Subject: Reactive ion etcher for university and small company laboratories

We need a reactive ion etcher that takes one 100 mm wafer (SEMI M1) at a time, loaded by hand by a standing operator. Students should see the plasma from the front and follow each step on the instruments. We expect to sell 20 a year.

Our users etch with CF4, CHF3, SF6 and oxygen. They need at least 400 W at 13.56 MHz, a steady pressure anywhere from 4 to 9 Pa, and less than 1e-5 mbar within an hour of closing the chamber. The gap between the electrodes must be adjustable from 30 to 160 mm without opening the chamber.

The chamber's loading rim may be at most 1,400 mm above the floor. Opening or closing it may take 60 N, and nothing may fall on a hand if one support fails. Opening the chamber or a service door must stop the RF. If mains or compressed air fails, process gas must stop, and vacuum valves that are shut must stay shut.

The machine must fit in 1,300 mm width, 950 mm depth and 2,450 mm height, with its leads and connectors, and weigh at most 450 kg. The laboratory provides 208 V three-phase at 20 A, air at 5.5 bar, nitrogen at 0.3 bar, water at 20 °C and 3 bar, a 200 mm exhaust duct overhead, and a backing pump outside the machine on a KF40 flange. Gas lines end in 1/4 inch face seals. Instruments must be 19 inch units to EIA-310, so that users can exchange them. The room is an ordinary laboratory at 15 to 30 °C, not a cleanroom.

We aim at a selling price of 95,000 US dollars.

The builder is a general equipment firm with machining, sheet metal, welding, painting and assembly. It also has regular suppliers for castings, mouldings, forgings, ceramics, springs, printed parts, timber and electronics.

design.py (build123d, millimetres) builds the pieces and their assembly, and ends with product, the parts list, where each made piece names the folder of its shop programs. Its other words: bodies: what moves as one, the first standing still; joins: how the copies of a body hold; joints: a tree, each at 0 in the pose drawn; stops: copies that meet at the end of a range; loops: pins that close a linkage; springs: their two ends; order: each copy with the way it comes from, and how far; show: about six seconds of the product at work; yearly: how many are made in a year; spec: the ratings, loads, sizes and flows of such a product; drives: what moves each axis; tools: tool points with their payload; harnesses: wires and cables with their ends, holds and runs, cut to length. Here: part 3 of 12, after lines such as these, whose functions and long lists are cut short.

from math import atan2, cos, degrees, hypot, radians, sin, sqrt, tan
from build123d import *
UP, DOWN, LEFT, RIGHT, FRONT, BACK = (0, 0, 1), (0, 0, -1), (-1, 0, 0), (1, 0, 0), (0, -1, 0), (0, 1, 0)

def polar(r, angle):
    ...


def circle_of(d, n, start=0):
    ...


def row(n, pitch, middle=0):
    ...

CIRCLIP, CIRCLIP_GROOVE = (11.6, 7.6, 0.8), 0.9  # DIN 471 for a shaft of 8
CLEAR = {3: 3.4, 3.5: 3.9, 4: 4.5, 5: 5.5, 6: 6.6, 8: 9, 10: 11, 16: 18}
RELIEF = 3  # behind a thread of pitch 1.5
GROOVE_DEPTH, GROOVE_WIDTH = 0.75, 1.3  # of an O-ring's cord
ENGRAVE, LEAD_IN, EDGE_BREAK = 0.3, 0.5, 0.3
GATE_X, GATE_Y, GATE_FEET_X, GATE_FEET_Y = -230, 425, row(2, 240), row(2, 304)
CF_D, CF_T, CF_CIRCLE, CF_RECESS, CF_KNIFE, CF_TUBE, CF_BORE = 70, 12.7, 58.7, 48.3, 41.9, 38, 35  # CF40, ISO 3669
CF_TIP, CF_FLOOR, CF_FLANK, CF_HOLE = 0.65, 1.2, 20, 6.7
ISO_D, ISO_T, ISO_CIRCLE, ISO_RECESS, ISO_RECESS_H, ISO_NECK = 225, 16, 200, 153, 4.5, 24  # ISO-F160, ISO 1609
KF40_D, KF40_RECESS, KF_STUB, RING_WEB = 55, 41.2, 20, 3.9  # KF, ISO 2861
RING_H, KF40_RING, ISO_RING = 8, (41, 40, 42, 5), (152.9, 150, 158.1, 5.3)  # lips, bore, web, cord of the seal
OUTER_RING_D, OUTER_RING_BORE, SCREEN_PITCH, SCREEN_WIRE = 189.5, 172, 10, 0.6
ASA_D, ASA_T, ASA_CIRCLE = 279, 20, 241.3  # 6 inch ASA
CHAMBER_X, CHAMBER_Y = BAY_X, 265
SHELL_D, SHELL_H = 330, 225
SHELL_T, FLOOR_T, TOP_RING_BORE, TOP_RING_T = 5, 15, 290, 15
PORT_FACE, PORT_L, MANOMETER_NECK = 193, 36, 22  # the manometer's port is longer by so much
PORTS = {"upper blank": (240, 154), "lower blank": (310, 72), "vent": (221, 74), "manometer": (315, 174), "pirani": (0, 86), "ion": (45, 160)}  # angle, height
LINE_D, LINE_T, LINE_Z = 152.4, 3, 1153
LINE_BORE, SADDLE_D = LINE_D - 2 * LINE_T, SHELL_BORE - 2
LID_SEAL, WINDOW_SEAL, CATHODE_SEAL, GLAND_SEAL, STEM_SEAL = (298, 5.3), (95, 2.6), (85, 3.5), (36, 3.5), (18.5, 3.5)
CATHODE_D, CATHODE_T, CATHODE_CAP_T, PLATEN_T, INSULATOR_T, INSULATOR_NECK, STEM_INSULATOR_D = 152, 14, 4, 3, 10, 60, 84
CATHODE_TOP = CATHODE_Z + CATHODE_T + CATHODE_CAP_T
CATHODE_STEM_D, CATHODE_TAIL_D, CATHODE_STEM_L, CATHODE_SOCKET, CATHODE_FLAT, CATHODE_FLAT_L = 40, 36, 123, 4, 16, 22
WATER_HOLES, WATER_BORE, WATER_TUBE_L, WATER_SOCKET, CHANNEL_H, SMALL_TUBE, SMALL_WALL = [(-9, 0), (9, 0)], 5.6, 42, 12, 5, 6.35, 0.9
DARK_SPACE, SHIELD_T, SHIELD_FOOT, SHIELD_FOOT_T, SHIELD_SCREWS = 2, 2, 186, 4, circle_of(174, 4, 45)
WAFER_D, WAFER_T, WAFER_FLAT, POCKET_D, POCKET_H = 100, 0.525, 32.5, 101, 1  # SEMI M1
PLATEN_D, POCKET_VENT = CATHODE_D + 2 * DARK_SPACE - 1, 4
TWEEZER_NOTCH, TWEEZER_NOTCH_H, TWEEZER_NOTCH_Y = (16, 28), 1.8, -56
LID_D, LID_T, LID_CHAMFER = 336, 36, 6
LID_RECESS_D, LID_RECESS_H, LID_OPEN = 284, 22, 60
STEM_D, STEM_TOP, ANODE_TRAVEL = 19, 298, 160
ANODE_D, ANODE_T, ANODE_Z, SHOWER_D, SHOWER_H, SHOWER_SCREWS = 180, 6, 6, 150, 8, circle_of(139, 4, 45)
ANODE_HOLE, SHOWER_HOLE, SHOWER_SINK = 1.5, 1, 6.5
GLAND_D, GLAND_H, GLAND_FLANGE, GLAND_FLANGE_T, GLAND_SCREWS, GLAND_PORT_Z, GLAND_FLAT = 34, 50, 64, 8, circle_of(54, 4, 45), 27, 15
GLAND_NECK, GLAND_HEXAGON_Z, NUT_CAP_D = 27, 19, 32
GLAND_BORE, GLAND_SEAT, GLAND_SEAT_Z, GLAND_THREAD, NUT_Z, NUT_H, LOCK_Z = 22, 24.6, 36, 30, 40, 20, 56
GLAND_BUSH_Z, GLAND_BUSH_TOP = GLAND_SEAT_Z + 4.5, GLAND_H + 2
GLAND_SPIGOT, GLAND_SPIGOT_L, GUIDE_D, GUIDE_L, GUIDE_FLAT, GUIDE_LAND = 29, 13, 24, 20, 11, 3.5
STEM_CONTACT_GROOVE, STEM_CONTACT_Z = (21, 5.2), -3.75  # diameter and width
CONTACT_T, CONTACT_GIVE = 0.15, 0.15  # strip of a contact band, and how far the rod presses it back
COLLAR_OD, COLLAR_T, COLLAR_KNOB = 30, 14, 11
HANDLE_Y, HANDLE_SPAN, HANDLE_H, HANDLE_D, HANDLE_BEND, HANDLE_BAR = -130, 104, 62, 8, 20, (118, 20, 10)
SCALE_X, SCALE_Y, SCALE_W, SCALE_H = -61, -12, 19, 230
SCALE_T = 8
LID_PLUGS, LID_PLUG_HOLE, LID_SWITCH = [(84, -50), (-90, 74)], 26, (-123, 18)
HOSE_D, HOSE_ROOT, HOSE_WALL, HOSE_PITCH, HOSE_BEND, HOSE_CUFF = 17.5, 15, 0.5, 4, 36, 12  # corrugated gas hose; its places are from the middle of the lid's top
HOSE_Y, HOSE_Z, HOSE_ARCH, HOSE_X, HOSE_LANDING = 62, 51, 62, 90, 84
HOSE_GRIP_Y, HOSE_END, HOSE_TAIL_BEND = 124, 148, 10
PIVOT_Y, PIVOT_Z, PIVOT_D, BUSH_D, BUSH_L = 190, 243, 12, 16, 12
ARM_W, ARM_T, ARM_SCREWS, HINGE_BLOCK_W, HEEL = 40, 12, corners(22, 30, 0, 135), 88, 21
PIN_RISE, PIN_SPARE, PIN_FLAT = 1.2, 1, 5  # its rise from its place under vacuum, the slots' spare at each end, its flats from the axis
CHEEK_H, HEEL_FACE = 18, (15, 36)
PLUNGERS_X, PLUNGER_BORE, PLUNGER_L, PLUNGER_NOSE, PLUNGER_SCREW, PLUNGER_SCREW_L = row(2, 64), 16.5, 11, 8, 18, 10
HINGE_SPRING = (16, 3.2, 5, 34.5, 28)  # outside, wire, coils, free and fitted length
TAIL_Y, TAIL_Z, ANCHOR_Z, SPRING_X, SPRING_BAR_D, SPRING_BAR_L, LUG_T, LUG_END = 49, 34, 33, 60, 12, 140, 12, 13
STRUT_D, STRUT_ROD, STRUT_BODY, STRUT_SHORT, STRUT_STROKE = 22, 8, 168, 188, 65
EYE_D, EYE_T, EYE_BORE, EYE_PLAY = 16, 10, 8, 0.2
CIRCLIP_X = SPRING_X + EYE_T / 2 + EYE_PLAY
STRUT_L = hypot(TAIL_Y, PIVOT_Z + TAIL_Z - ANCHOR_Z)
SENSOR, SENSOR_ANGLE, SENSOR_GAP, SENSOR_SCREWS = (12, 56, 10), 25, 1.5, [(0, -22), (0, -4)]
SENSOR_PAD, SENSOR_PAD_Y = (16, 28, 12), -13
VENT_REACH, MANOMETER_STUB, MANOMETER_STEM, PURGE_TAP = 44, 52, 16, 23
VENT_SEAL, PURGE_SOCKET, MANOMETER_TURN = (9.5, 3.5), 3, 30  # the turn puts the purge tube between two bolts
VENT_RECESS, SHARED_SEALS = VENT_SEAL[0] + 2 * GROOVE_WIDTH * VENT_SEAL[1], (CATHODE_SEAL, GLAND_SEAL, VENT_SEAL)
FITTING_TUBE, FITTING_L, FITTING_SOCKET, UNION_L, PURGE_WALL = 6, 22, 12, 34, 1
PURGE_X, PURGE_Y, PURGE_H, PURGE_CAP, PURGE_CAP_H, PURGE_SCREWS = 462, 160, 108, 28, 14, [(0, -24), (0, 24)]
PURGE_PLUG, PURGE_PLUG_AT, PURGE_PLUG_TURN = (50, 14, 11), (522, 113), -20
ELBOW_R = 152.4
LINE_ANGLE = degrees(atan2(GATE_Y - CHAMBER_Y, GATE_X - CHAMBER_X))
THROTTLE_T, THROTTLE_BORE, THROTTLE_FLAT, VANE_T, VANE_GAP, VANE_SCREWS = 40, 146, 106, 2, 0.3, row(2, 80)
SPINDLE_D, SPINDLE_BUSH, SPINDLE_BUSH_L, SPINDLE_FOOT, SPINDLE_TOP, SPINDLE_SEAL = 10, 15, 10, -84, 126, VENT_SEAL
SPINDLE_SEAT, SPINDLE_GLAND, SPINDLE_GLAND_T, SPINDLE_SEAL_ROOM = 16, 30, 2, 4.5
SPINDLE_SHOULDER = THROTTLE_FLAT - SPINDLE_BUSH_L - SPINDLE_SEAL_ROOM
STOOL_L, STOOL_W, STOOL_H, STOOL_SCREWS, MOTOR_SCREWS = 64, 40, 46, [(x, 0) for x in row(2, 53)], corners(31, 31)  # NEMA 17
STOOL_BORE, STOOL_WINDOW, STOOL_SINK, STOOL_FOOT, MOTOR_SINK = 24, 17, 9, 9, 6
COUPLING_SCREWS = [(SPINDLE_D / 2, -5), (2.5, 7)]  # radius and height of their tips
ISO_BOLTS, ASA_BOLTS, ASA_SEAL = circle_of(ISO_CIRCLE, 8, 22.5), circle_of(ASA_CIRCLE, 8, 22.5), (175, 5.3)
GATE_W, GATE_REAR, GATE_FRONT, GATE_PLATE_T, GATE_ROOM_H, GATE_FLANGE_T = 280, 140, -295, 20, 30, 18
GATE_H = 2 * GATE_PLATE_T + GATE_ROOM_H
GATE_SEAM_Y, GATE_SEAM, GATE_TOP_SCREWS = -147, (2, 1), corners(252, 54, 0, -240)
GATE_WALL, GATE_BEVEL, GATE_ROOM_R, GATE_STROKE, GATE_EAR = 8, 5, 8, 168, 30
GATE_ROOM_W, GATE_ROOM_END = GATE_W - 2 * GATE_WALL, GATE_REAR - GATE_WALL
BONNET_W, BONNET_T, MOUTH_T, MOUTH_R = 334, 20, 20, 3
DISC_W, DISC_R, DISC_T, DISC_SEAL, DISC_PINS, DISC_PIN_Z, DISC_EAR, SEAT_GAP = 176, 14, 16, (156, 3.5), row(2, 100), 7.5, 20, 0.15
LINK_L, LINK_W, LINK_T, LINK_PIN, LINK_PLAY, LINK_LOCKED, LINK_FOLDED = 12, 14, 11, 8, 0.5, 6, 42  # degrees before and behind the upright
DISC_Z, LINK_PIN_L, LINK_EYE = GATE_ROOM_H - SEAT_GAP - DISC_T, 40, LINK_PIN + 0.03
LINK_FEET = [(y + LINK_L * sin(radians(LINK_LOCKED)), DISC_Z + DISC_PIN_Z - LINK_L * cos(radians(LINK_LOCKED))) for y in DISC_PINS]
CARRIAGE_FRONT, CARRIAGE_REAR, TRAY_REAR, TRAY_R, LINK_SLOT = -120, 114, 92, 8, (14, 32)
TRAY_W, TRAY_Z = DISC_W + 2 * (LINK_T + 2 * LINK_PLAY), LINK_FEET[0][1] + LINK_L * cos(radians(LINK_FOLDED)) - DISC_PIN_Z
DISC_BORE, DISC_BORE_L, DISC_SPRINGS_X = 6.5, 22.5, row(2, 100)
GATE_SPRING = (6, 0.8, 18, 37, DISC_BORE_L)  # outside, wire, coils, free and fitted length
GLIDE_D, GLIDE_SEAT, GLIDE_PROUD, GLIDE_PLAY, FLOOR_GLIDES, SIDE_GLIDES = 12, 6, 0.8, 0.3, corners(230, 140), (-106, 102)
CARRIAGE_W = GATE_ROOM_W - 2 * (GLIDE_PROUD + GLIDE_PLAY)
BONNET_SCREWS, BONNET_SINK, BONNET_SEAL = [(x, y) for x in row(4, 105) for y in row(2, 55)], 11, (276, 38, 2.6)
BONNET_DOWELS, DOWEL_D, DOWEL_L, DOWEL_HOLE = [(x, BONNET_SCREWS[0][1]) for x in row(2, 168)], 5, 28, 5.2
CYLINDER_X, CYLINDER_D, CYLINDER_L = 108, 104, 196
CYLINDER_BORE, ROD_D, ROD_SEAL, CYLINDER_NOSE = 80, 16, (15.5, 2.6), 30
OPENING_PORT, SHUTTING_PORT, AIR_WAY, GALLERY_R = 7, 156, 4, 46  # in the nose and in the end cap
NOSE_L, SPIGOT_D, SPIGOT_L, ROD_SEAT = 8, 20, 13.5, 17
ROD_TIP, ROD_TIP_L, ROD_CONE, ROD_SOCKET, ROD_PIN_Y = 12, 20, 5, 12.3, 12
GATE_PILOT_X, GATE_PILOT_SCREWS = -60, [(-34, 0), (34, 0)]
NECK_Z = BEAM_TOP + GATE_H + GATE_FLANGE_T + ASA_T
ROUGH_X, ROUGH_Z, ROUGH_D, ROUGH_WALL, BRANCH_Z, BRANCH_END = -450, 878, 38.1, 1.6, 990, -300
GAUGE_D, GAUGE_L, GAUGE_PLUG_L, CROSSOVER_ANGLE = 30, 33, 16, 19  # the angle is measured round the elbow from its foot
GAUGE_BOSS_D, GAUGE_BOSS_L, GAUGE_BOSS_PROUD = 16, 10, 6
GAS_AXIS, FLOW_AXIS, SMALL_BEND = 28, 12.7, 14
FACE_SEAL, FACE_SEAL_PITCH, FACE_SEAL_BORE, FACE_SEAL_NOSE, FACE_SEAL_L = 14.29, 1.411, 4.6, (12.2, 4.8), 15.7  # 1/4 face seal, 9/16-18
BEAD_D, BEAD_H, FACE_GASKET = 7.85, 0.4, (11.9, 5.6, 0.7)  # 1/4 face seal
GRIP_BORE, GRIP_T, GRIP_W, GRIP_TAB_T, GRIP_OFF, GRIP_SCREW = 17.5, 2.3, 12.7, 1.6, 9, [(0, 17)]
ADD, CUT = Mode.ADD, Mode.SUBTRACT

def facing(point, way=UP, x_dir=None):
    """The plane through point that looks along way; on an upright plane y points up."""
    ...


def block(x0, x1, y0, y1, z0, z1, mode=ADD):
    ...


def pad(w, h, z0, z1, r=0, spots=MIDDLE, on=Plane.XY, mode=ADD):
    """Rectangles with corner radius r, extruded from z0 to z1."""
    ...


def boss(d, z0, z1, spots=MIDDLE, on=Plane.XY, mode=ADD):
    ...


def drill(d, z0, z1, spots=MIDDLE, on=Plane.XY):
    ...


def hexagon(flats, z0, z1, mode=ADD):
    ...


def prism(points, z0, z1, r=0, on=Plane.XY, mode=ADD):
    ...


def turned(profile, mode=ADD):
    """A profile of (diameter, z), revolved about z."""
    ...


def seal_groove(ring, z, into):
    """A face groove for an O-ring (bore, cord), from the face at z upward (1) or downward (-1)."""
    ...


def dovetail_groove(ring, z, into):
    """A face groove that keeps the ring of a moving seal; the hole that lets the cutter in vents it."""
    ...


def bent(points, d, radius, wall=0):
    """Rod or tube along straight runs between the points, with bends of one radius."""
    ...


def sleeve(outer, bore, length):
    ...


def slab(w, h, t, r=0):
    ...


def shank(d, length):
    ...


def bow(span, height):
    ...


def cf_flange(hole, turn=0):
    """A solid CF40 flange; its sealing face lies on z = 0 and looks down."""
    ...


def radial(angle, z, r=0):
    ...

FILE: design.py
def make_water_tube():
    return sleeve(SMALL_TUBE, SMALL_TUBE - 2 * SMALL_WALL, WATER_TUBE_L)


def make_stem_insulator():
    return sleeve(STEM_INSULATOR_D, CATHODE_STEM_D + 0.4, INSULATOR_T)


def make_cathode_nut():
    with BuildPart() as nut:
        add(sleeve(58, CATHODE_STEM_D, 9))
        pad(5, 6, 0, 9, spots=[Rot(0, 0, a) * Pos(29, 0) for a in range(45, 360, 90)], mode=CUT)
    return nut.part


def make_dark_space_shield():
    bore, top = CATHODE_D + 2 * DARK_SPACE, CATHODE_TOP + PLATEN_T - FLOOR_T
    with BuildPart() as shield:
        turned([(bore, 0), (SHIELD_FOOT, 0), (SHIELD_FOOT, SHIELD_FOOT_T), (bore + 2 * SHIELD_T, SHIELD_FOOT_T), (bore + 2 * SHIELD_T, top), (bore, top)])
        drill(CLEAR[4], 0, SHIELD_FOOT_T, SHIELD_SCREWS)
    return shield.part


def make_cathode_cover():
    with BuildPart() as cover:
        boss(PLATEN_D, 0, PLATEN_T)
        drill(POCKET_D, PLATEN_T - POCKET_H, PLATEN_T)
        pad(*TWEEZER_NOTCH, PLATEN_T - TWEEZER_NOTCH_H, PLATEN_T, 4, [(0, TWEEZER_NOTCH_Y)], mode=CUT)  # lets tweezers under the wafer's flat
        drill(POCKET_VENT, 0, PLATEN_T)
    return cover.part


def make_wafer():
    with BuildPart() as wafer:
        boss(WAFER_D, 0, WAFER_T)
        block(-WAFER_D, WAFER_D, -WAFER_D, -sqrt(WAFER_D ** 2 - WAFER_FLAT ** 2) / 2, 0, 1, CUT)
    return wafer.part


# ---------------------------------------------------------------- Lid, anode and hinge


def make_lid():
    with BuildPart() as lid:
        turned([(GLAND_SPIGOT, LID_RECESS_H), (LID_RECESS_D - 6, LID_RECESS_H), (LID_RECESS_D, LID_RECESS_H - 3), (LID_RECESS_D, 0), (LID_D, 0),
                (LID_D, LID_T - LID_CHAMFER), (LID_D - 2 * LID_CHAMFER, LID_T), (GLAND_SPIGOT, LID_T)])
        drill(LID_PLUG_HOLE, 0, LID_T, LID_PLUGS)  # baseplate holes for 1 inch feedthroughs
        drill(10, 0, LID_T, [LID_SWITCH])
        drill(5, LID_T - 11, LID_T, GLAND_SCREWS)
        drill(6, LID_T - 11, LID_T, ARM_SCREWS)
        drill(4, LID_T - 11, LID_T, [(HOSE_X - GRIP_SCREW[0][1], HOSE_GRIP_Y)])
        drill(3, LID_RECESS_H, LID_RECESS_H + 8, SHOWER_SCREWS)
    return lid.part


def make_lid_handle():
    with BuildPart() as handle:
        bent(bow(HANDLE_SPAN, HANDLE_H), HANDLE_D, HANDLE_BEND)
    return handle.part


def make_handle_bar():
    length, width, t = HANDLE_BAR
    with BuildPart() as bar:
        pad(length, width, 0, t)
        drill(HANDLE_D + 0.1, 0, t, [(x, 0) for x in row(2, HANDLE_SPAN)])
    return bar.part


def make_gap_scale():
    """Seen from behind; the ticks lie 5 apart on its front."""
    top = NUT_Z + NUT_H + ANODE_TRAVEL + COLLAR_T / 2
    with BuildPart() as scale:
        block(-SCALE_W / 2, SCALE_W / 2, 0, SCALE_H, 0, SCALE_T)
        for length, first in ((9, 0), (5, 5)):
            pad(length, 0.3, 0, ENGRAVE, spots=[((length - SCALE_W) / 2 + 1, top - k) for k in range(first, ANODE_TRAVEL + 1, 10)], mode=CUT)
    return scale.part


def turned_gland():
    """Carries both of the stem's guides, 73 over their ends; its spigot centres it in the lid."""
    spigot = [(GLAND_BORE, 4), (GUIDE_D, 4), (GUIDE_D, -GLAND_SPIGOT_L), (GLAND_SPIGOT - 0.08, -GLAND_SPIGOT_L), (GLAND_SPIGOT - 0.08, 0)]
    with BuildPart() as gland:
        turned([*spigot, (GLAND_FLANGE, 0), (GLAND_FLANGE, GLAND_FLANGE_T), (GLAND_NECK, GLAND_FLANGE_T), (GLAND_NECK, GLAND_HEXAGON_Z), (GLAND_D, GLAND_HEXAGON_Z),
                (GLAND_D, GLAND_SEAT_Z - 1.5), (GLAND_D - 3, GLAND_SEAT_Z), (GLAND_THREAD - 2.2, GLAND_SEAT_Z),
                (GLAND_THREAD - 2.2, GLAND_SEAT_Z + RELIEF), (GLAND_THREAD, GLAND_SEAT_Z + RELIEF), (GLAND_THREAD, GLAND_H - 1), (GLAND_THREAD - 2, GLAND_H),
                (GLAND_SEAT + 1, GLAND_H), (GLAND_SEAT, GLAND_H - 1.5), (GLAND_SEAT, GLAND_SEAT_Z), (STEM_D + 0.4, GLAND_SEAT_Z), (STEM_D + 0.4, GLAND_SEAT_Z - 3), (GLAND_BORE, GLAND_SEAT_Z - 3)])
    return gland.part


def make_gland():
    with BuildPart() as gland:
        add(turned_gland())
        seal_groove(GLAND_SEAL, 0, 1)
        drill(CLEAR[5], 0, GLAND_FLANGE_T, GLAND_SCREWS)
        pad(GLAND_D, 4, GLAND_HEXAGON_Z, GLAND_SEAT_Z, spots=[Rot(0, 0, 60 * k) * Pos(0, GLAND_FLAT + 2) for k in range(6)], mode=CUT)
        drill(10, -GLAND_D, 0, [(0, GLAND_PORT_Z)], Plane.XZ)
    return gland.part


def make_gland_bush():
    """Guides the anode's stem, and earths it through the contact band in its groove; the nut clamps its flange, on z = 0, to the gland."""
    foot, top = GLAND_BUSH_Z - GLAND_H, GLAND_BUSH_TOP - GLAND_H
    d, width = STEM_CONTACT_GROOVE
    with BuildPart() as bush:
        turned([(STEM_D + 0.08, foot), (GLAND_SEAT - 0.08, foot), (GLAND_SEAT - 0.08, 0), (GLAND_THREAD - 2, 0), (GLAND_THREAD - 2, top), (STEM_D + 0.08, top)])
        drill(d, STEM_CONTACT_Z - width / 2, STEM_CONTACT_Z + width / 2)
    return bush.part


def make_contact_band(rod, groove):
    edge, crown, half = groove[0] / 2 - CONTACT_T, rod / 2 - CONTACT_GIVE, groove[1] / 2 - 0.1
    with BuildPart() as band:
        with BuildSketch(Plane.XZ):
            with BuildLine():
                for t in (0, CONTACT_T):
                    ThreePointArc((edge + t, -half), (crown + t, 0), (edge + t, half))
                for z in (-half, half):
                    Line((edge, z), (edge + CONTACT_T, z))
            make_face()
        revolve(axis=Axis.Z, revolution_arc=355)
    return band.part


def make_stem_guide():
    """Keeps the stem off all metal in the vacuum. The gas passes its four flats into the plenum; the land below them closes the shower plate's hole."""
    with BuildPart() as guide:
        boss(GUIDE_D + 0.09, 0, GUIDE_L)
        chamfer(guide.edges().group_by(Axis.Z)[-1], LEAD_IN)
        drill(STEM_D + 0.2, 0, GUIDE_L)  # pressing it in takes up half of this play
        pad(4, GUIDE_D, GUIDE_LAND, GUIDE_L, spots=[Rot(0, 0, a) * Pos(GUIDE_FLAT + 2, 0) for a in range(0, 360, 90)], mode=CUT)
    return guide.part


def make_gland_nut():
    seat = GLAND_BUSH_TOP - NUT_Z
    with BuildPart() as nut:
        turned([(GLAND_THREAD, 0), (GLAND_D + 2, 0), (GLAND_D + 2, seat - 1), (NUT_CAP_D, seat + 1.5), (NUT_CAP_D, NUT_H - 1.5), (NUT_CAP_D - 3, NUT_H), (STEM_D + 0.4, NUT_H), (STEM_D + 0.4, seat),
                (GLAND_THREAD + 0.5, seat), (GLAND_THREAD + 0.5, seat - RELIEF), (GLAND_THREAD, seat - RELIEF)])
        drill(4, -GLAND_D, 0, [(0, LOCK_Z - NUT_Z)], Plane.XZ)
    return nut.part


def make_anode_stem():
    top = STEM_TOP - ANODE_Z - ANODE_T - 2
    with BuildPart() as stem:
        turned([(0, -8), (8.6, -8), (10, -7.3), (10, -2), (8.4, -2), (8.4, 0), (STEM_D, 0), (STEM_D, top - 2), (STEM_D - 1.5, top), (0, top)])
    return stem.part


def gas_holes(circles):
    return [spot for d, n in circles for spot in circle_of(d, n, 15)]


def make_anode():
    with BuildPart() as anode:
        turned([(10, 0), (ANODE_D - 3, 0), (ANODE_D, 1.5), (ANODE_D, ANODE_T), (30, ANODE_T), (30, ANODE_T + 2), (10, ANODE_T + 2)])
        drill(ANODE_HOLE, 0, ANODE_T, gas_holes(((40, 6), (80, 12), (120, 18), (160, 24))))
    return anode.part


def make_shower_plate():
    with BuildPart() as plate:
        turned([(GUIDE_D + 0.6, 0), (SHOWER_D, 0), (SHOWER_D, SHOWER_H), (SHOWER_D - 22, SHOWER_H), (SHOWER_D - 22, 4), (GUIDE_D + 0.6, 4)])
        drill(SHOWER_HOLE, 0, 4, gas_holes(((50, 6), (82, 12), (114, 18))))
        drill(CLEAR[3], 0, SHOWER_H, SHOWER_SCREWS)
        drill(SHOWER_SINK, 0, 3.5, SHOWER_SCREWS)
    return plate.part


def make_stem_collar():
    with BuildPart() as collar:
        add(sleeve(COLLAR_OD, STEM_D + 0.1, COLLAR_T))
        drill(4, -COLLAR_OD, 0, [(0, COLLAR_T / 2)], Plane.YZ)
    return collar.part


def make_thumb_screw(head):
    with BuildPart() as screw:
        turned([(0, 9), (head - 2, 9), (head, 8), (head, 1), (head - 2, 0), *shank(4, 16)])
    return screw.part


def make_lid_plug():
    with BuildPart() as plug:
        turned([(0, 16), (34, 16), (36, 15), (36, 0), (25.4, 0), (25.4, -22), (0, -22)])
    return plug.part


def make_vacuum_switch():
    with BuildPart() as switch:
        pad(34, 34, 35, 90, 4)
        chamfer(switch.edges().group_by(Axis.Z)[-1], 2)
        boss(10, -10, 35)
        hexagon(14, 0, 8)
        hexagon(16, 24, 35)
        drill(4, -10, 20)
    return switch.part


def make_tube_fitting():
    with BuildPart() as fitting:
        boss(10, -5, 20)
        hexagon(14, 0, 6)
        hexagon(14, 10, FITTING_L)
        drill(4.6, -5, FITTING_L)
        drill(FITTING_TUBE, FITTING_L - FITTING_SOCKET, FITTING_L)
    return fitting.part


def make_corrugated_hose():
    """Its tube end rises behind the gland; the hose arches to the right and lies down in its grip."""
    low, start = GRIP_T + GRIP_BORE / 2, (HOSE_TAIL_BEND + 2, HOSE_Y, HOSE_Z)
    tail = [(0, GLAND_FLAT + FITTING_L - FITTING_SOCKET, GLAND_PORT_Z), (0, HOSE_Y, GLAND_PORT_Z), (0, HOSE_Y, HOSE_Z), start]
    way = [start, (HOSE_ARCH, HOSE_Y, HOSE_Z), (HOSE_X, HOSE_LANDING, low), (HOSE_X, HOSE_END, low)]
    path = FilletPolyline(*way, radius=HOSE_BEND).wire()
    crests = row(int((path.length - 2 * HOSE_CUFF) / HOSE_PITCH), HOSE_PITCH, path.length / 2)
    with BuildPart() as hose:
        bent(way, HOSE_ROOT, HOSE_BEND, HOSE_WALL)
        with Locations(*[Plane(path @ (s / path.length), z_dir=path % (s / path.length)) for s in crests]):
            add(sleeve(HOSE_D, HOSE_ROOT - HOSE_WALL, HOSE_PITCH / 2))
        for end in (facing(start, RIGHT), facing(way[-1], FRONT)):
            boss(HOSE_D - 1, 0, HOSE_CUFF, on=end)
            drill(FITTING_TUBE - 2 * PURGE_WALL, 0, HOSE_CUFF, on=end)
        bent(tail, FITTING_TUBE, HOSE_TAIL_BEND, PURGE_WALL)
    return hose.part


def make_reducing_union():
    """A tube of 6.35 ends in it at z = 0; the hose leaves along z."""
    with BuildPart() as union:
        boss(10, -FITTING_SOCKET, UNION_L - FITTING_SOCKET)
        for z in (-FITTING_SOCKET, UNION_L - 2 * FITTING_SOCKET):
            hexagon(13, z, z + FITTING_SOCKET)
        drill(SMALL_TUBE, -FITTING_SOCKET, 0)
        drill(4.6, 0, UNION_L)
    return union.part


def make_hinge_block():
    """On the chamber's axis, at the height of the pivot. Sprung plungers lift the pin in its slots, so that the lid meets its free seal flat; the vacuum draws it down."""
    half, rear, plungers = HINGE_BLOCK_W / 2, PIVOT_Y + 14, [(x, PIVOT_Y) for x in PLUNGERS_X]
    with BuildPart() as hinge:
        block(-half, half, 150, rear, -65, -HEEL)
        prism([(PIVOT_Y - 14, -HEEL), (rear, -HEEL), (rear, CHEEK_H - 4), (rear - 4, CHEEK_H), (PIVOT_Y - 10, CHEEK_H), (PIVOT_Y - 14, CHEEK_H - 4)], -half, half, on=Plane.YZ)
        fillet(hinge.edges().filter_by(Axis.X).sort_by_distance((0, PIVOT_Y - 14, -HEEL))[0], 8.5)
        block(-ARM_W / 2 - 0.2, ARM_W / 2 + 0.2, 150, rear, -HEEL, 20, CUT)
        drill(SHELL_D, -70, 0)
        with BuildSketch(Plane.YZ):
            with Locations((PIVOT_Y, PIN_RISE / 2)):
                SlotCenterToCenter(PIN_RISE + 2 * PIN_SPARE, PIVOT_D + 0.05, rotation=90)
        extrude(amount=half, both=True, mode=CUT)
        drill(PLUNGER_BORE, -65, CHEEK_H, plungers)
        drill(PLUNGER_SCREW, -65, -38, plungers)
        drill(PLUNGER_SCREW, 2, CHEEK_H, plungers)
    return hinge.part


def make_hinge_arm():
    """About the pivot. Open, its heel lies on the block's upright rear face, so the pin's rise doesn't change the angle."""
    seat = SHELL_H + LID_T - PIVOT_Z
    heel = [tuple(Vector(y, -z).rotate(Axis.Z, LID_OPEN))[:2] for y, z in ((14, HEEL_FACE[0]), (14, HEEL_FACE[1]), (24, HEEL_FACE[1]))]
    tail = [(TAIL_Y + y, TAIL_Z + z) for y, z in ((11, -7), (11, 6), (4, 12), (-6, 11))]
    with BuildPart() as arm:
        prism([(-82, seat), (-17, seat), (-14, -6), (-6, -14), (6, -14), *heel, *tail, (18, seat + ARM_T), (-82, seat + ARM_T)], -ARM_W / 2, ARM_W / 2, on=Plane.YZ)
        fillet([arm.edges().filter_by(Axis.X).sort_by_distance((0, *corner))[0] for corner in ((-17, seat), (18, seat + ARM_T), heel[0])], 5.5)
        drill(BUSH_D, -ARM_W, ARM_W, on=Plane.YZ)
        drill(SPRING_BAR_D, -ARM_W, ARM_W, [(TAIL_Y, TAIL_Z)], Plane.YZ)
        drill(CLEAR[6], seat, seat + ARM_T, [(x, y - PIVOT_Y) for x, y in ARM_SCREWS])
    return arm.part


def make_hinge_bush():
    return sleeve(BUSH_D, PIVOT_D, BUSH_L)


def make_hinge_pin():
    """The plungers' noses lie in its flats, and keep it from turning and sliding out."""
    with BuildPart() as pin:
        boss(PIVOT_D - 0.04, -HINGE_BLOCK_W / 2, HINGE_BLOCK_W / 2)
        chamfer(pin.edges().filter_by(GeomType.CIRCLE), 1)
        pad(PIVOT_D, PLUNGER_NOSE + 0.3, PIN_FLAT, PIVOT_D, spots=[(0, z) for z in PLUNGERS_X], on=Plane.XZ, mode=CUT)
    return pin.part


def make_hinge_plunger():
    d, shoulder = PLUNGER_BORE - 0.2, PLUNGER_L - 2
    with BuildPart() as plunger:
        turned([(0, 0), (d, 0), (d, shoulder - LEAD_IN), (d - 2 * LEAD_IN, shoulder), (PLUNGER_NOSE, shoulder), (PLUNGER_NOSE, PLUNGER_L), (0, PLUNGER_L)])
    return plunger.part


def coil_spring(outer, wire, coils, free, fitted):
    return sleeve(outer, outer - 2 * wire, fitted)


def make_hinge_spring():
    return coil_spring(*HINGE_SPRING)


def make_hinge_set_screw():
    with BuildPart() as screw:
        boss(PLUNGER_SCREW, -PLUNGER_SCREW_L, 0)
        chamfer(screw.edges().filter_by(GeomType.CIRCLE), 1)
        hexagon(10, -PLUNGER_SCREW_L / 2, 0, CUT)
    return screw.part

def make_spring_bar():
    """Its middle is knurled; each end takes a gas spring's eye and a circlip."""
    shoulder, groove, journal, end = SPRING_X - EYE_T / 2 - EYE_PLAY, CIRCLIP_X, EYE_BORE - 0.04, SPRING_BAR_L / 2
    half = [(SPRING_BAR_D + 0.06, ARM_W / 2), (SPRING_BAR_D - 0.1, ARM_W / 2 + 1), (SPRING_BAR_D - 0.1, shoulder), (journal, shoulder), (journal, groove), (CIRCLIP[1], groove),
            (CIRCLIP[1], groove + CIRCLIP_GROOVE), (journal, groove + CIRCLIP_GROOVE), (journal, end - LEAD_IN), (journal - 2 * LEAD_IN, end), (0, end)]
    with BuildPart() as bar:
        turned(half + [(d, -z) for d, z in reversed(half)])
    return bar.part


def make_circlip():
    with BuildPart() as clip:
        add(sleeve(*CIRCLIP))
        block(0, CIRCLIP[0], -0.5, 0.5, 0, CIRCLIP[2], CUT)
    return clip.part


def make_spring_lug():
    with BuildPart() as lug:
        prism([(SHELL_D / 2 - PIVOT_Y, -22), (LUG_END, -11), (LUG_END, 11), (SHELL_D / 2 - PIVOT_Y, 22)], -LUG_T / 2, LUG_T / 2)
        drill(SPRING_BAR_D, -LUG_T, LUG_T)
        chamfer(lug.edges().filter_by(GeomType.CIRCLE).sort_by(Axis.Z)[-1], LEAD_IN)
    return lug.part


def strut_eye(z):
    boss(EYE_D, -EYE_T / 2, EYE_T / 2, [(0, z)], Plane.YZ)
    drill(EYE_BORE + 0.05, -EYE_T, EYE_T, [(0, z)], Plane.YZ)


def make_gas_spring_tube():
    with BuildPart() as tube:
        turned([(0, 5), (STRUT_ROD, 5), (STRUT_ROD, EYE_D), (STRUT_D, EYE_D), (STRUT_D, STRUT_BODY), (0, STRUT_BODY)])
        drill(STRUT_ROD + 0.1, STRUT_BODY - 10, STRUT_BODY)
        drill(STRUT_D - 4, STRUT_BODY - 20 - STRUT_STROKE, STRUT_BODY - 10)
        strut_eye(0)
    return tube.part


def make_gas_spring_rod():
    piston = STRUT_BODY - 20 - STRUT_STROKE + STRUT_L - STRUT_SHORT
    with BuildPart() as rod:
        boss(STRUT_D - 4.1, piston, piston + 10)
        boss(STRUT_ROD, piston, STRUT_L - 5)
        strut_eye(STRUT_L)
    return rod.part


def make_lid_sensor():
    with BuildPart() as sensor:
        add(slab(*SENSOR, 1))
        drill(CLEAR[3], 0, SENSOR[2], SENSOR_SCREWS)
    return sensor.part


def make_sensor_block():
    """One carries the sensor on the shell; the other is its flag on the lid."""
    w, h, t = SENSOR_PAD
    with BuildPart() as seat:
        pad(w, h, 0, t, spots=[(0, SENSOR_PAD_Y)])
        drill(3, t - 9, t, SENSOR_SCREWS)
    return seat.part


# ---------------------------------------------------------------- Gauges and valves on the chamber


def make_vent_adapter():
    with BuildPart() as adapter:
        cf_flange(CF_HOLE)
        drill(10, 0, CF_T)
        drill(VENT_RECESS, CF_T - GROOVE_DEPTH * VENT_SEAL[1], CF_T)  # for the O-ring under the valve's hexagon
    return adapter.part


def make_vent_valve_body():
    """From the adapter's back along z; the coil stands along y."""
    with BuildPart() as valve:
        boss(10, -10, VENT_REACH + 38)
        hexagon(21, 0, 7)
        hexagon(14, 17, 26)
        hexagon(14, VENT_REACH + 19, VENT_REACH + 27)
        boss(32, -12, 12, [(0, VENT_REACH)], Plane.XZ)
        boss(13, -7, 26, [(0, VENT_REACH + 34)], Plane.XZ)
        drill(4, -10, VENT_REACH - 4)
    return valve.part


def make_vent_valve_coil():
    with BuildPart() as coil:
        pad(34, 34, 0, 38, 7)
        fillet(coil.edges().group_by(Axis.Z)[-1], 2)
        hexagon(11, 38, 45)
    return coil.part


def make_manometer_adapter():
    """From CF40 to a male 1/4 face seal."""
    nose, shoulder = MANOMETER_STUB - FACE_SEAL_NOSE[1], MANOMETER_STUB - FACE_SEAL_L
    face, crest = MANOMETER_STUB - BEAD_H, [(BEAD_D + side * BEAD_H, MANOMETER_STUB) for side in (1, -1)]  # the bead has straight flanks
    with BuildPart() as adapter:
        cf_flange(CF_HOLE, MANOMETER_TURN)
        turned([(0, CF_T), (22, CF_T), (22, shoulder), (12, shoulder), (12, shoulder + 2.5), (FACE_SEAL, shoulder + 2.5), (FACE_SEAL, nose - 1), (FACE_SEAL_NOSE[0], nose),
                (FACE_SEAL_NOSE[0], face), (BEAD_D + 4 * BEAD_H, face), *crest, (0, MANOMETER_STUB - (BEAD_D - BEAD_H) * cos(radians(30)))])
        block(-11, 11, -12, -10, PURGE_TAP - 6, shoulder, CUT)
        drill(FACE_SEAL_BORE, 0, MANOMETER_STUB)
        drill(FACE_SEAL_BORE - 0.4, 0, 11, [(0, PURGE_TAP)], Plane.XZ)
        drill(FITTING_TUBE + 0.1, 10 - PURGE_SOCKET, 11, [(0, PURGE_TAP)], Plane.XZ)
    return adapter.part


def make_manometer_stem():
    """Its nickel gasket is retained in the nut."""
    with BuildPart() as stem:
        hexagon(19.05, -12.7, 8)
        turned([(0, 8), (19, 8), (19, 10), (58, 10), (58, MANOMETER_STEM), (0, MANOMETER_STEM)])
        drill(FACE_SEAL, -12.7, 0)
        boss(FACE_GASKET[0], -FACE_GASKET[2], 0)
        drill(FACE_GASKET[1], -FACE_GASKET[2], MANOMETER_STEM - 3)
    return stem.part


def make_manometer_head():
    with BuildPart() as head:
        boss(104, 0, 66)
        block(-60, 60, 30, 60, 34, 70, CUT)
        fillet(head.edges().group_by(Axis.Z)[0], 9)
        fillet(head.edges().group_by(Axis.Z)[-1], 6)
        with BuildSketch(Plane.XY.offset(66)):
            Circle(41)
            with Locations((0, 51)):
                Rectangle(100, 60, mode=CUT)
        extrude(amount=-1, mode=CUT)
        drill(8, 58, 66, [(-30, 8)])  # zero trimmer
    return head.part


def make_manometer_plug():
    with BuildPart() as plug:
        pad(56, 24, 0, 28, 3)
        chamfer(plug.edges().group_by(Axis.Z)[-1], 2)
    return plug.part


def make_pirani_head():
    with BuildPart() as head:
        turned([(0, 0), (22, 0), (22, 10), (42, 10), (42, 34), (40, 35), (42, 36), (42, 50), (38, 52), (0, 52)])
    return head.part


def make_gauge_flange():
    with BuildPart() as flange:
        cf_flange(CF_HOLE)
        drill(18, 0, CF_T)
    return flange.part


def make_ion_gauge_bulb():
    """Upright, with its side arm toward -x."""
    with BuildPart() as bulb:
        for d, arm, mode in ((54, 22, ADD), (50, 18, CUT)):
            with BuildSketch(Plane.XZ):
                with Locations((0, 32)):
                    SlotCenterToCenter(92, d, rotation=90)
                split(bisect_by=Plane.YZ)
            revolve(axis=Axis.Z, mode=mode)
            boss(arm, -58, 0, on=Plane.YZ, mode=mode)
    return bulb.part


def make_ion_gauge_grid():
    with BuildPart() as grid:
        turned([(0, -38.9), (3, -38.9), (3, 30), (18, 30), (18, 84), (17, 84), (17, 31), (0, 31)])
    return grid.part


def make_purge_valve_foot():
    with BuildPart() as foot:
        pad(44, 62, 0, 8, 8)
        drill(CLEAR[4], 0, 8, PURGE_SCREWS)
    return foot.part


def make_purge_valve_barrel():
    with BuildPart() as barrel:
        boss(24, 8, PURGE_H - PURGE_CAP_H)
    return barrel.part


def make_purge_valve_cap():
    with BuildPart() as cap:
        pad(PURGE_CAP, PURGE_CAP, -PURGE_CAP_H / 2, PURGE_CAP_H / 2, 3)
        drill(10, -PURGE_CAP / 2, 7 - PURGE_CAP / 2, on=Plane.YZ)
    return cap.part


def make_purge_plug():
    length, w, h = PURGE_PLUG
    with BuildPart() as plug:
        pad(length, w - 2, 0, h - 2, 1)
        pad(length / 2, w, 0, h - 1, 1)
        pad(14, 4, 0, h)  # latch
    return plug.part


def purge_run():
    """From the tap under the manometer's adapter to the purge valve's axis, and the drop between them."""
    x, y = polar(PORT_FACE + MANOMETER_NECK + PURGE_TAP, PORTS["manometer"][0])
    return Vector(PURGE_X - CHAMBER_X - x, PURGE_Y - CHAMBER_Y - y), PORTS["manometer"][1] - 10 + PURGE_SOCKET - (PURGE_H - PURGE_CAP_H / 2)


def purge_path():
    run, drop = purge_run()
    return [(-run.length, 0, drop), (-run.length, 0, 0), (FITTING_SOCKET - FITTING_L - PURGE_CAP / 2, 0, 0)]


def make_purge_tube():
    with BuildPart() as tube:
        bent(purge_path(), FITTING_TUBE, SMALL_BEND, PURGE_WALL)
    return tube.part


# ---------------------------------------------------------------- Throttle and elbow


def make_centring_ring(size):
    lip_d, bore, web_d, _ = size
    with BuildPart() as ring:
        boss(lip_d, -RING_H / 2, RING_H / 2)
        boss(web_d, -RING_WEB / 2, RING_WEB / 2)
        drill(bore, -RING_H, RING_H)
    return ring.part


def make_outer_ring():
    """The bolts centre it, and it takes their load; its bore leaves the squeezed seal room to spread."""
    return sleeve(OUTER_RING_D, OUTER_RING_BORE, RING_WEB)


def make_throttle_body():
    half, upward = THROTTLE_T / 2, facing((0, 0, 0), BACK)
    with BuildPart() as body:
        boss(ISO_D, -half, half)
        drill(THROTTLE_BORE, -half, half)
        drill(ISO_RECESS, half - ISO_RECESS_H, half)
        drill(ISO_RECESS, -half, ISO_RECESS_H - half)
        drill(CLEAR[10], -half, half, ISO_BOLTS)
        block(-ISO_D, ISO_D, THROTTLE_FLAT, ISO_D, -half, half, CUT)
        for d, floor in ((SPINDLE_BUSH, SPINDLE_FOOT), (SPINDLE_SEAT, SPINDLE_SHOULDER), (SPINDLE_GLAND, THROTTLE_FLAT - SPINDLE_GLAND_T)):
            drill(d, floor, THROTTLE_FLAT, on=upward)
        drill(5, THROTTLE_FLAT - 10, THROTTLE_FLAT, STOOL_SCREWS, upward)
    return body.part


def make_throttle_bush():
    """The lower one is pressed to its floor from inside the bore; the upper one by a drift that stops on the floor of the seal's seat."""
    with BuildPart() as bush:
        boss(SPINDLE_BUSH + 0.09, 0, SPINDLE_BUSH_L)
        chamfer(bush.edges().group_by(Axis.Z)[0], LEAD_IN)
        drill(SPINDLE_D + 0.2, 0, SPINDLE_BUSH_L)  # pressing it in takes up half of this play
    return bush.part


def make_throttle_gland():
    """Slips in over the spindle's seal; the motor's stool holds its flange down."""
    bore, neck = SPINDLE_D + 0.2, SPINDLE_BUSH_L - SPINDLE_GLAND_T
    with BuildPart() as gland:
        turned([(bore, 0), (SPINDLE_SEAT - 0.08, 0), (SPINDLE_SEAT - 0.08, neck), (SPINDLE_GLAND - 1, neck), (SPINDLE_GLAND - 1, SPINDLE_BUSH_L), (bore, SPINDLE_BUSH_L)])
    return gland.part


def make_throttle_spindle():
    with BuildPart() as spindle:
        boss(SPINDLE_D, SPINDLE_FOOT, SPINDLE_TOP)
        chamfer(spindle.edges().filter_by(GeomType.CIRCLE), 1)
        block(-SPINDLE_D, SPINDLE_D, -SPINDLE_D, -VANE_T / 2, -THROTTLE_BORE / 2, THROTTLE_BORE / 2, CUT)
        drill(4, -SPINDLE_D, SPINDLE_D, [(0, z) for z in VANE_SCREWS], Plane.XZ)
    return spindle.part


def make_throttle_vane():
    with BuildPart() as vane:
        boss(THROTTLE_BORE - 2 * VANE_GAP, 0, VANE_T)
        drill(CLEAR[4], 0, VANE_T, [(0, y) for y in VANE_SCREWS])
    return vane.part


def make_motor_stool():
    with BuildPart() as stool:
        pad(STOOL_L, STOOL_W, 0, STOOL_H, 2)
        drill(STOOL_BORE, 0, STOOL_H)
        drill(STOOL_WINDOW, -STOOL_W, STOOL_W, [(0, 21)], Plane.XZ)  # reaches the coupling's screws
        drill(CLEAR[5], 0, STOOL_H, STOOL_SCREWS)
        drill(STOOL_SINK, STOOL_FOOT, STOOL_H, STOOL_SCREWS)
        drill(CLEAR[3], 0, STOOL_H, MOTOR_SCREWS)
        drill(MOTOR_SINK, 0, STOOL_H - 12, MOTOR_SCREWS)
    return stool.part


def make_throttle_motor_case():
    with BuildPart() as motor:
        pad(42, 42, 0, 58, 5)
        boss(22, -2, 0)
        drill(5.1, -2, 40)
        drill(3, 0, 4.5, MOTOR_SCREWS)
    return motor.part


def make_throttle_motor_shaft():
    with BuildPart() as shaft:
        boss(5, -24, 40)
    return shaft.part


def make_throttle_coupling():
    with BuildPart() as coupling:
        turned([(SPINDLE_D, -12), (20, -12), (20, 14), (5, 14), (5, 0), (SPINDLE_D, 0)])
        drill(4, -10, 0, [(0, z) for _, z in COUPLING_SCREWS], Plane.XZ)
    return coupling.part


def crossover_port(r):
    """On the elbow's rear side, r from the middle of its tube."""
    x, z = polar(ELBOW_R, CROSSOVER_ANGLE)
    return facing((ELBOW_R - x, r, z), BACK)


def make_pump_elbow():
    """It turns toward +x from z = 0, over its straight foot; the holes for bypass and gauge are cut when the line is fitted up."""
    with BuildPart() as elbow:
        with BuildSketch(facing((0, 0, 0), UP, RIGHT)) as section:
            Circle(LINE_D / 2)
            Circle(LINE_BORE / 2, mode=CUT)
        revolve(axis=Axis((ELBOW_R, 0, 0), BACK), revolution_arc=90)
        extrude(section.sketch, NECK_Z - 6 - LINE_Z + ELBOW_R)
        drill(ROUGH_D + 0.1, 0, LINE_D, on=radial(-LINE_ANGLE, BRANCH_Z - LINE_Z + ELBOW_R))
        drill(GAUGE_BOSS_D + 0.1, 0, LINE_D, on=crossover_port(0))
    return elbow.part


def make_elbow_flange():
    with BuildPart() as flange:
        turned([(LINE_BORE, 0), (ASA_D, 0), (ASA_D, ASA_T - 1), (ASA_D - 2, ASA_T), (LINE_D + 0.2, ASA_T), (LINE_D + 0.2, ASA_T - 6), (LINE_BORE, ASA_T - 6)])
        seal_groove(ASA_SEAL, 0, 1)
        drill(CLEAR[16], 0, ASA_T, ASA_BOLTS)
    return flange.part


# ---------------------------------------------------------------- Gate valve and turbopump


def gate_plate():
    block(-GATE_W / 2, GATE_W / 2, GATE_FRONT + MOUTH_T, GATE_REAR, 0, GATE_PLATE_T)
    drill(THROTTLE_BORE, 0, GATE_PLATE_T)


def make_gate_bottom_plate():
    with BuildPart() as plate:
        gate_plate()
        pad(GATE_EAR, GATE_EAR, 0, GATE_PLATE_T, spots=[(x, GATE_FEET_Y[1]) for x in GATE_FEET_X])
        drill(ISO_RECESS, 0, ISO_RECESS_H)
        drill(10, 0, 15, ISO_BOLTS)
        drill(10, 0, 16.5, [(x, y) for x in GATE_FEET_X for y in GATE_FEET_Y])
    return plate.part


def make_gate_seat_plate():
    width, depth = GATE_SEAM
    with BuildPart() as plate:
        gate_plate()
        pad(GATE_W, width, GATE_PLATE_T - depth, GATE_PLATE_T, spots=[(0, GATE_SEAM_Y)], mode=CUT)
        drill(4, GATE_PLATE_T - 11, GATE_PLATE_T, GATE_TOP_SCREWS)
    return plate.part


def make_gate_flange():
    """6 inch ASA, tapped; it is welded to the seat plate inside the bore."""
    with BuildPart() as flange:
        turned([(LINE_D, 0), (ASA_D, 0), (ASA_D, GATE_FLANGE_T - 1), (ASA_D - 2, GATE_FLANGE_T), (LINE_D, GATE_FLANGE_T)])
        drill(16, 0, GATE_FLANGE_T, ASA_BOLTS)
    return flange.part


def make_gate_wall():
    """Welded to the bottom plate from inside; the bevel lets the seat plate's seam be welded right through, so that no crevice faces the vacuum."""
    with BuildPart() as wall:
        block(-GATE_W / 2, GATE_W / 2, GATE_FRONT + MOUTH_T, GATE_REAR, 0, GATE_ROOM_H)
        chamfer(wall.edges().group_by(Axis.Z)[-1].sort_by(Axis.Y)[1:], GATE_BEVEL)
        pad(GATE_ROOM_W, 500, 0, GATE_ROOM_H, GATE_ROOM_R, [(0, GATE_ROOM_END - 250)], mode=CUT)
    return wall.part


def make_gate_mouth():
    """The bonnet's seal lies on its unbroken face, z = 0, which is milled after welding."""
    with BuildPart() as mouth:
        pad(BONNET_W, GATE_H, -MOUTH_T, 0)
        pad(GATE_ROOM_W, GATE_ROOM_H, -MOUTH_T, 0, MOUTH_R, mode=CUT)
        drill(6, -16, 0, BONNET_SCREWS)
        drill(DOWEL_D, -DOWEL_L / 2, 0, BONNET_DOWELS)
    return mouth.part


def bonnet_loop(z0, z1, width, mode):
    w, h, _ = BONNET_SEAL
    with BuildSketch(Plane.XY.offset(z0)) as loop:
        RectangleRounded(w + width, h + width, 9 + width / 2)
        RectangleRounded(w - width, h - width, 9 - width / 2, mode=CUT)
    extrude(loop.sketch, z1 - z0, mode=mode)


def make_gate_bonnet():
    rod = [(CYLINDER_X, 0)]
    with BuildPart() as bonnet:
        pad(BONNET_W, GATE_H, 0, BONNET_T)
        bonnet_loop(0, GROOVE_DEPTH * BONNET_SEAL[2], GROOVE_WIDTH * BONNET_SEAL[2], CUT)
        drill(CLEAR[6], 0, BONNET_T, BONNET_SCREWS)
        drill(BONNET_SINK, BONNET_T / 2, BONNET_T, BONNET_SCREWS)
        drill(DOWEL_HOLE, 0, BONNET_T, BONNET_DOWELS)
        drill(ROD_D + 0.5, 0, BONNET_T, rod)
        drill(SPIGOT_D, BONNET_T - ROD_SEAT, BONNET_T, rod)
        drill(CYLINDER_NOSE, BONNET_T - NOSE_L - 4.5, BONNET_T, rod)
        drill(4, BONNET_T - 11, BONNET_T, [(GATE_PILOT_X + x, y - 12) for x, y in GATE_PILOT_SCREWS])
    return bonnet.part


def make_bonnet_seal():
    w, h, cord = BONNET_SEAL
    with BuildPart() as seal:
        with BuildSketch(mode=Mode.PRIVATE) as loop:
            RectangleRounded(w, h, 9)
        path = loop.sketch.wire()
        with BuildSketch(Plane(origin=path @ 0, z_dir=path % 0)):
            Circle(cord / 2)
        sweep(path=path)
    return seal.part


def make_gate_carriage():
    """A tray: its floor ties the two sides, so that the rod's off-centre push, 292 N m at stall, is 1400 N on a side pad and bends nothing."""
    with BuildPart() as carriage:
        pad(CARRIAGE_W, CARRIAGE_REAR - CARRIAGE_FRONT, GLIDE_PROUD, GATE_ROOM_H - GLIDE_PROUD, 4, [(0, (CARRIAGE_REAR + CARRIAGE_FRONT) / 2)])
        pad(TRAY_W, 400, TRAY_Z, GATE_ROOM_H, TRAY_R, [(0, 200 - DISC_W / 2)], mode=CUT)
        pad(TRAY_W, 400, 0, GATE_ROOM_H, TRAY_R, [(0, 200 + TRAY_REAR)], mode=CUT)
        pad(*LINK_SLOT, 0, TRAY_Z, 5.5, link_slots(), mode=CUT)
        for x in (-CARRIAGE_W / 2, TRAY_W / 2):
            drill(LINK_PIN, x, x + (CARRIAGE_W - TRAY_W) / 2, LINK_FEET, Plane.YZ)
        drill(ROD_SOCKET, -CARRIAGE_FRONT - ROD_TIP_L - 1, -CARRIAGE_FRONT, [(CYLINDER_X, GATE_ROOM_H / 2)], Plane.XZ)
        drill(DOWEL_D, 0, GATE_ROOM_H, [(CYLINDER_X, CARRIAGE_FRONT + ROD_PIN_Y)])
        for seat in glide_seats():
            drill(GLIDE_D, -GLIDE_SEAT, 0, on=seat)
    return carriage.part


def link_slots():
    return [(x, y + 3) for x in row(2, TRAY_W - LINK_SLOT[0]) for y, _ in LINK_FEET]


def glide_seats():
    under = [facing((x, y, GLIDE_PROUD), DOWN) for x, y in FLOOR_GLIDES]
    return under + [facing((side * CARRIAGE_W / 2, y, GATE_ROOM_H / 2), (side, 0, 0)) for side in (-1, 1) for y in SIDE_GLIDES]


def ear_seats():
    return [facing((x, GATE_ROOM_END - GLIDE_PROUD, DISC_T / 2), BACK) for x in row(2, DISC_W - DISC_EAR)]


def make_glide_pad():
    """The carriage and the disc's ears run dry on these; the four under the carriage are faced at assembly to set the seal's squeeze."""
    with BuildPart() as glide:
        boss(GLIDE_D + 0.1, -GLIDE_SEAT, GLIDE_PROUD)
        chamfer(glide.edges().group_by(Axis.Z)[0], LEAD_IN)
    return glide.part


def make_gate_disc():
    """Its two ears stop it over the bore; the carriage runs on, and the links lift it."""
    half, tip = DISC_W / 2, GATE_ROOM_END - GLIDE_PROUD
    with BuildPart() as disc:
        block(-half, half, -half, tip, 0, DISC_T)
        fillet(disc.edges().filter_by(Axis.Z).group_by(Axis.Y)[0], DISC_R)
        pad(DISC_W - 2 * DISC_EAR, DISC_W, 0, DISC_T, DISC_R, [(0, DISC_W)], mode=CUT)
        dovetail_groove(DISC_SEAL, DISC_T, -1)
        for x in (-half, half - LINK_PIN_L + LINK_T):
            drill(LINK_PIN, x, x + LINK_PIN_L - LINK_T, [(y, DISC_PIN_Z) for y in DISC_PINS], Plane.YZ)
        drill(DISC_BORE, half - DISC_BORE_L, half, [(x, DISC_PIN_Z) for x in DISC_SPRINGS_X], Plane.XZ)
        for seat in ear_seats():
            drill(GLIDE_D, -GLIDE_SEAT, 0, on=seat)
    return disc.part


def make_gate_link():
    """A toggle. Shut, it stands past centre with the disc against the carriage, so the gate stays locked without air."""
    with BuildPart() as link:
        with BuildSketch():
            SlotCenterPoint((0, LINK_L / 2), (0, LINK_L), LINK_W)
        extrude(amount=LINK_T)
        drill(LINK_EYE, 0, LINK_T, [(0, 0), (0, LINK_L)])
    return link.part


def make_gate_spring():
    """Folds the links, so that the seal is clear of the seat before it slides."""
    return coil_spring(*GATE_SPRING)


def make_gate_cylinder_case():
    """From the bonnet's outer face along z. Air enters beyond each end of the piston's travel."""
    bore_end = 8 + 12 + GATE_STROKE
    with BuildPart() as case:
        turned([(0, -SPIGOT_L), (SPIGOT_D - 0.1, -SPIGOT_L), (SPIGOT_D - 0.1, -NOSE_L), (CYLINDER_NOSE, -NOSE_L), (CYLINDER_NOSE, 0), (CYLINDER_D - 14, 0),
                (CYLINDER_D - 14, CYLINDER_L - 50), (CYLINDER_D, CYLINDER_L - 50), (CYLINDER_D, CYLINDER_L - 3), (CYLINDER_D - 6, CYLINDER_L), (0, CYLINDER_L)])
        drill(ROD_D + 0.1, -SPIGOT_L, 10)
        drill(CYLINDER_BORE, 8, bore_end)
        drill(AIR_WAY, -CYLINDER_D / 2, -CYLINDER_BORE / 4, [(0, OPENING_PORT)], Plane.YZ)
        drill(AIR_WAY, -CYLINDER_D / 2, -GALLERY_R, [(0, SHUTTING_PORT)], Plane.YZ)
        drill(AIR_WAY + 1, SHUTTING_PORT - AIR_WAY, bore_end + AIR_WAY, [(-GALLERY_R, 0)])
        drill(AIR_WAY, -GALLERY_R, -CYLINDER_BORE / 4, [(0, bore_end)], Plane.YZ)
    return case.part


def make_gate_cylinder_rod():
    """Its plain end is pinned in the carriage; the cone leads it through the rod seal."""
    face = GATE_FRONT - BONNET_T - CARRIAGE_FRONT
    with BuildPart() as rod:
        turned([(0, face - ROD_TIP_L), (ROD_TIP, face - ROD_TIP_L), (ROD_TIP, face), (ROD_D, face + ROD_CONE), (ROD_D, 8), (CYLINDER_BORE - 0.1, 8), (CYLINDER_BORE - 0.1, 20), (0, 20)])
        drill(DOWEL_D + 0.05, -ROD_D, ROD_D, [(0, face - ROD_PIN_Y)], Plane.XZ)
    return rod.part


def make_gate_cylinder_plate():
    with BuildPart() as plate:
        with BuildSketch():
            Ellipse(40, 21)
        extrude(amount=0.6)
    return plate.part


def make_gate_pilot_body():
    with BuildPart() as body:
        pad(80, 26, 0, 12, 3)
        pad(52, 26, 12, 34, 3)
        boss(13, -62, -26, [(6, 24)], Plane.YZ)
        drill(CLEAR[4], 0, 12, GATE_PILOT_SCREWS)
        drill(9, 12, 40, GATE_PILOT_SCREWS)
    return body.part


def make_gate_pilot_coil():
    with BuildPart() as coil:
        turned([(0, 0), (46, 0), (46, 36), (42, 38), (8, 38), (8, 42), (0, 42)])
    return coil.part


def kf_flange(outer, recess, tube, bore, length):
    """The profile of a KF flange with its face on z = 0."""
    return [(bore, 2.5), (recess, 2.5), (recess, 0), (outer, 0), (outer, 3), (tube, 3 + (outer - tube) / 2 * tan(radians(15))), (tube, length), (bore, length)]


def kf_stub(outer, recess, tube, length=KF_STUB):
    with BuildPart() as stub:
        turned(kf_flange(outer, recess, tube, tube - 2 * ROUGH_WALL, length))
    return stub.part
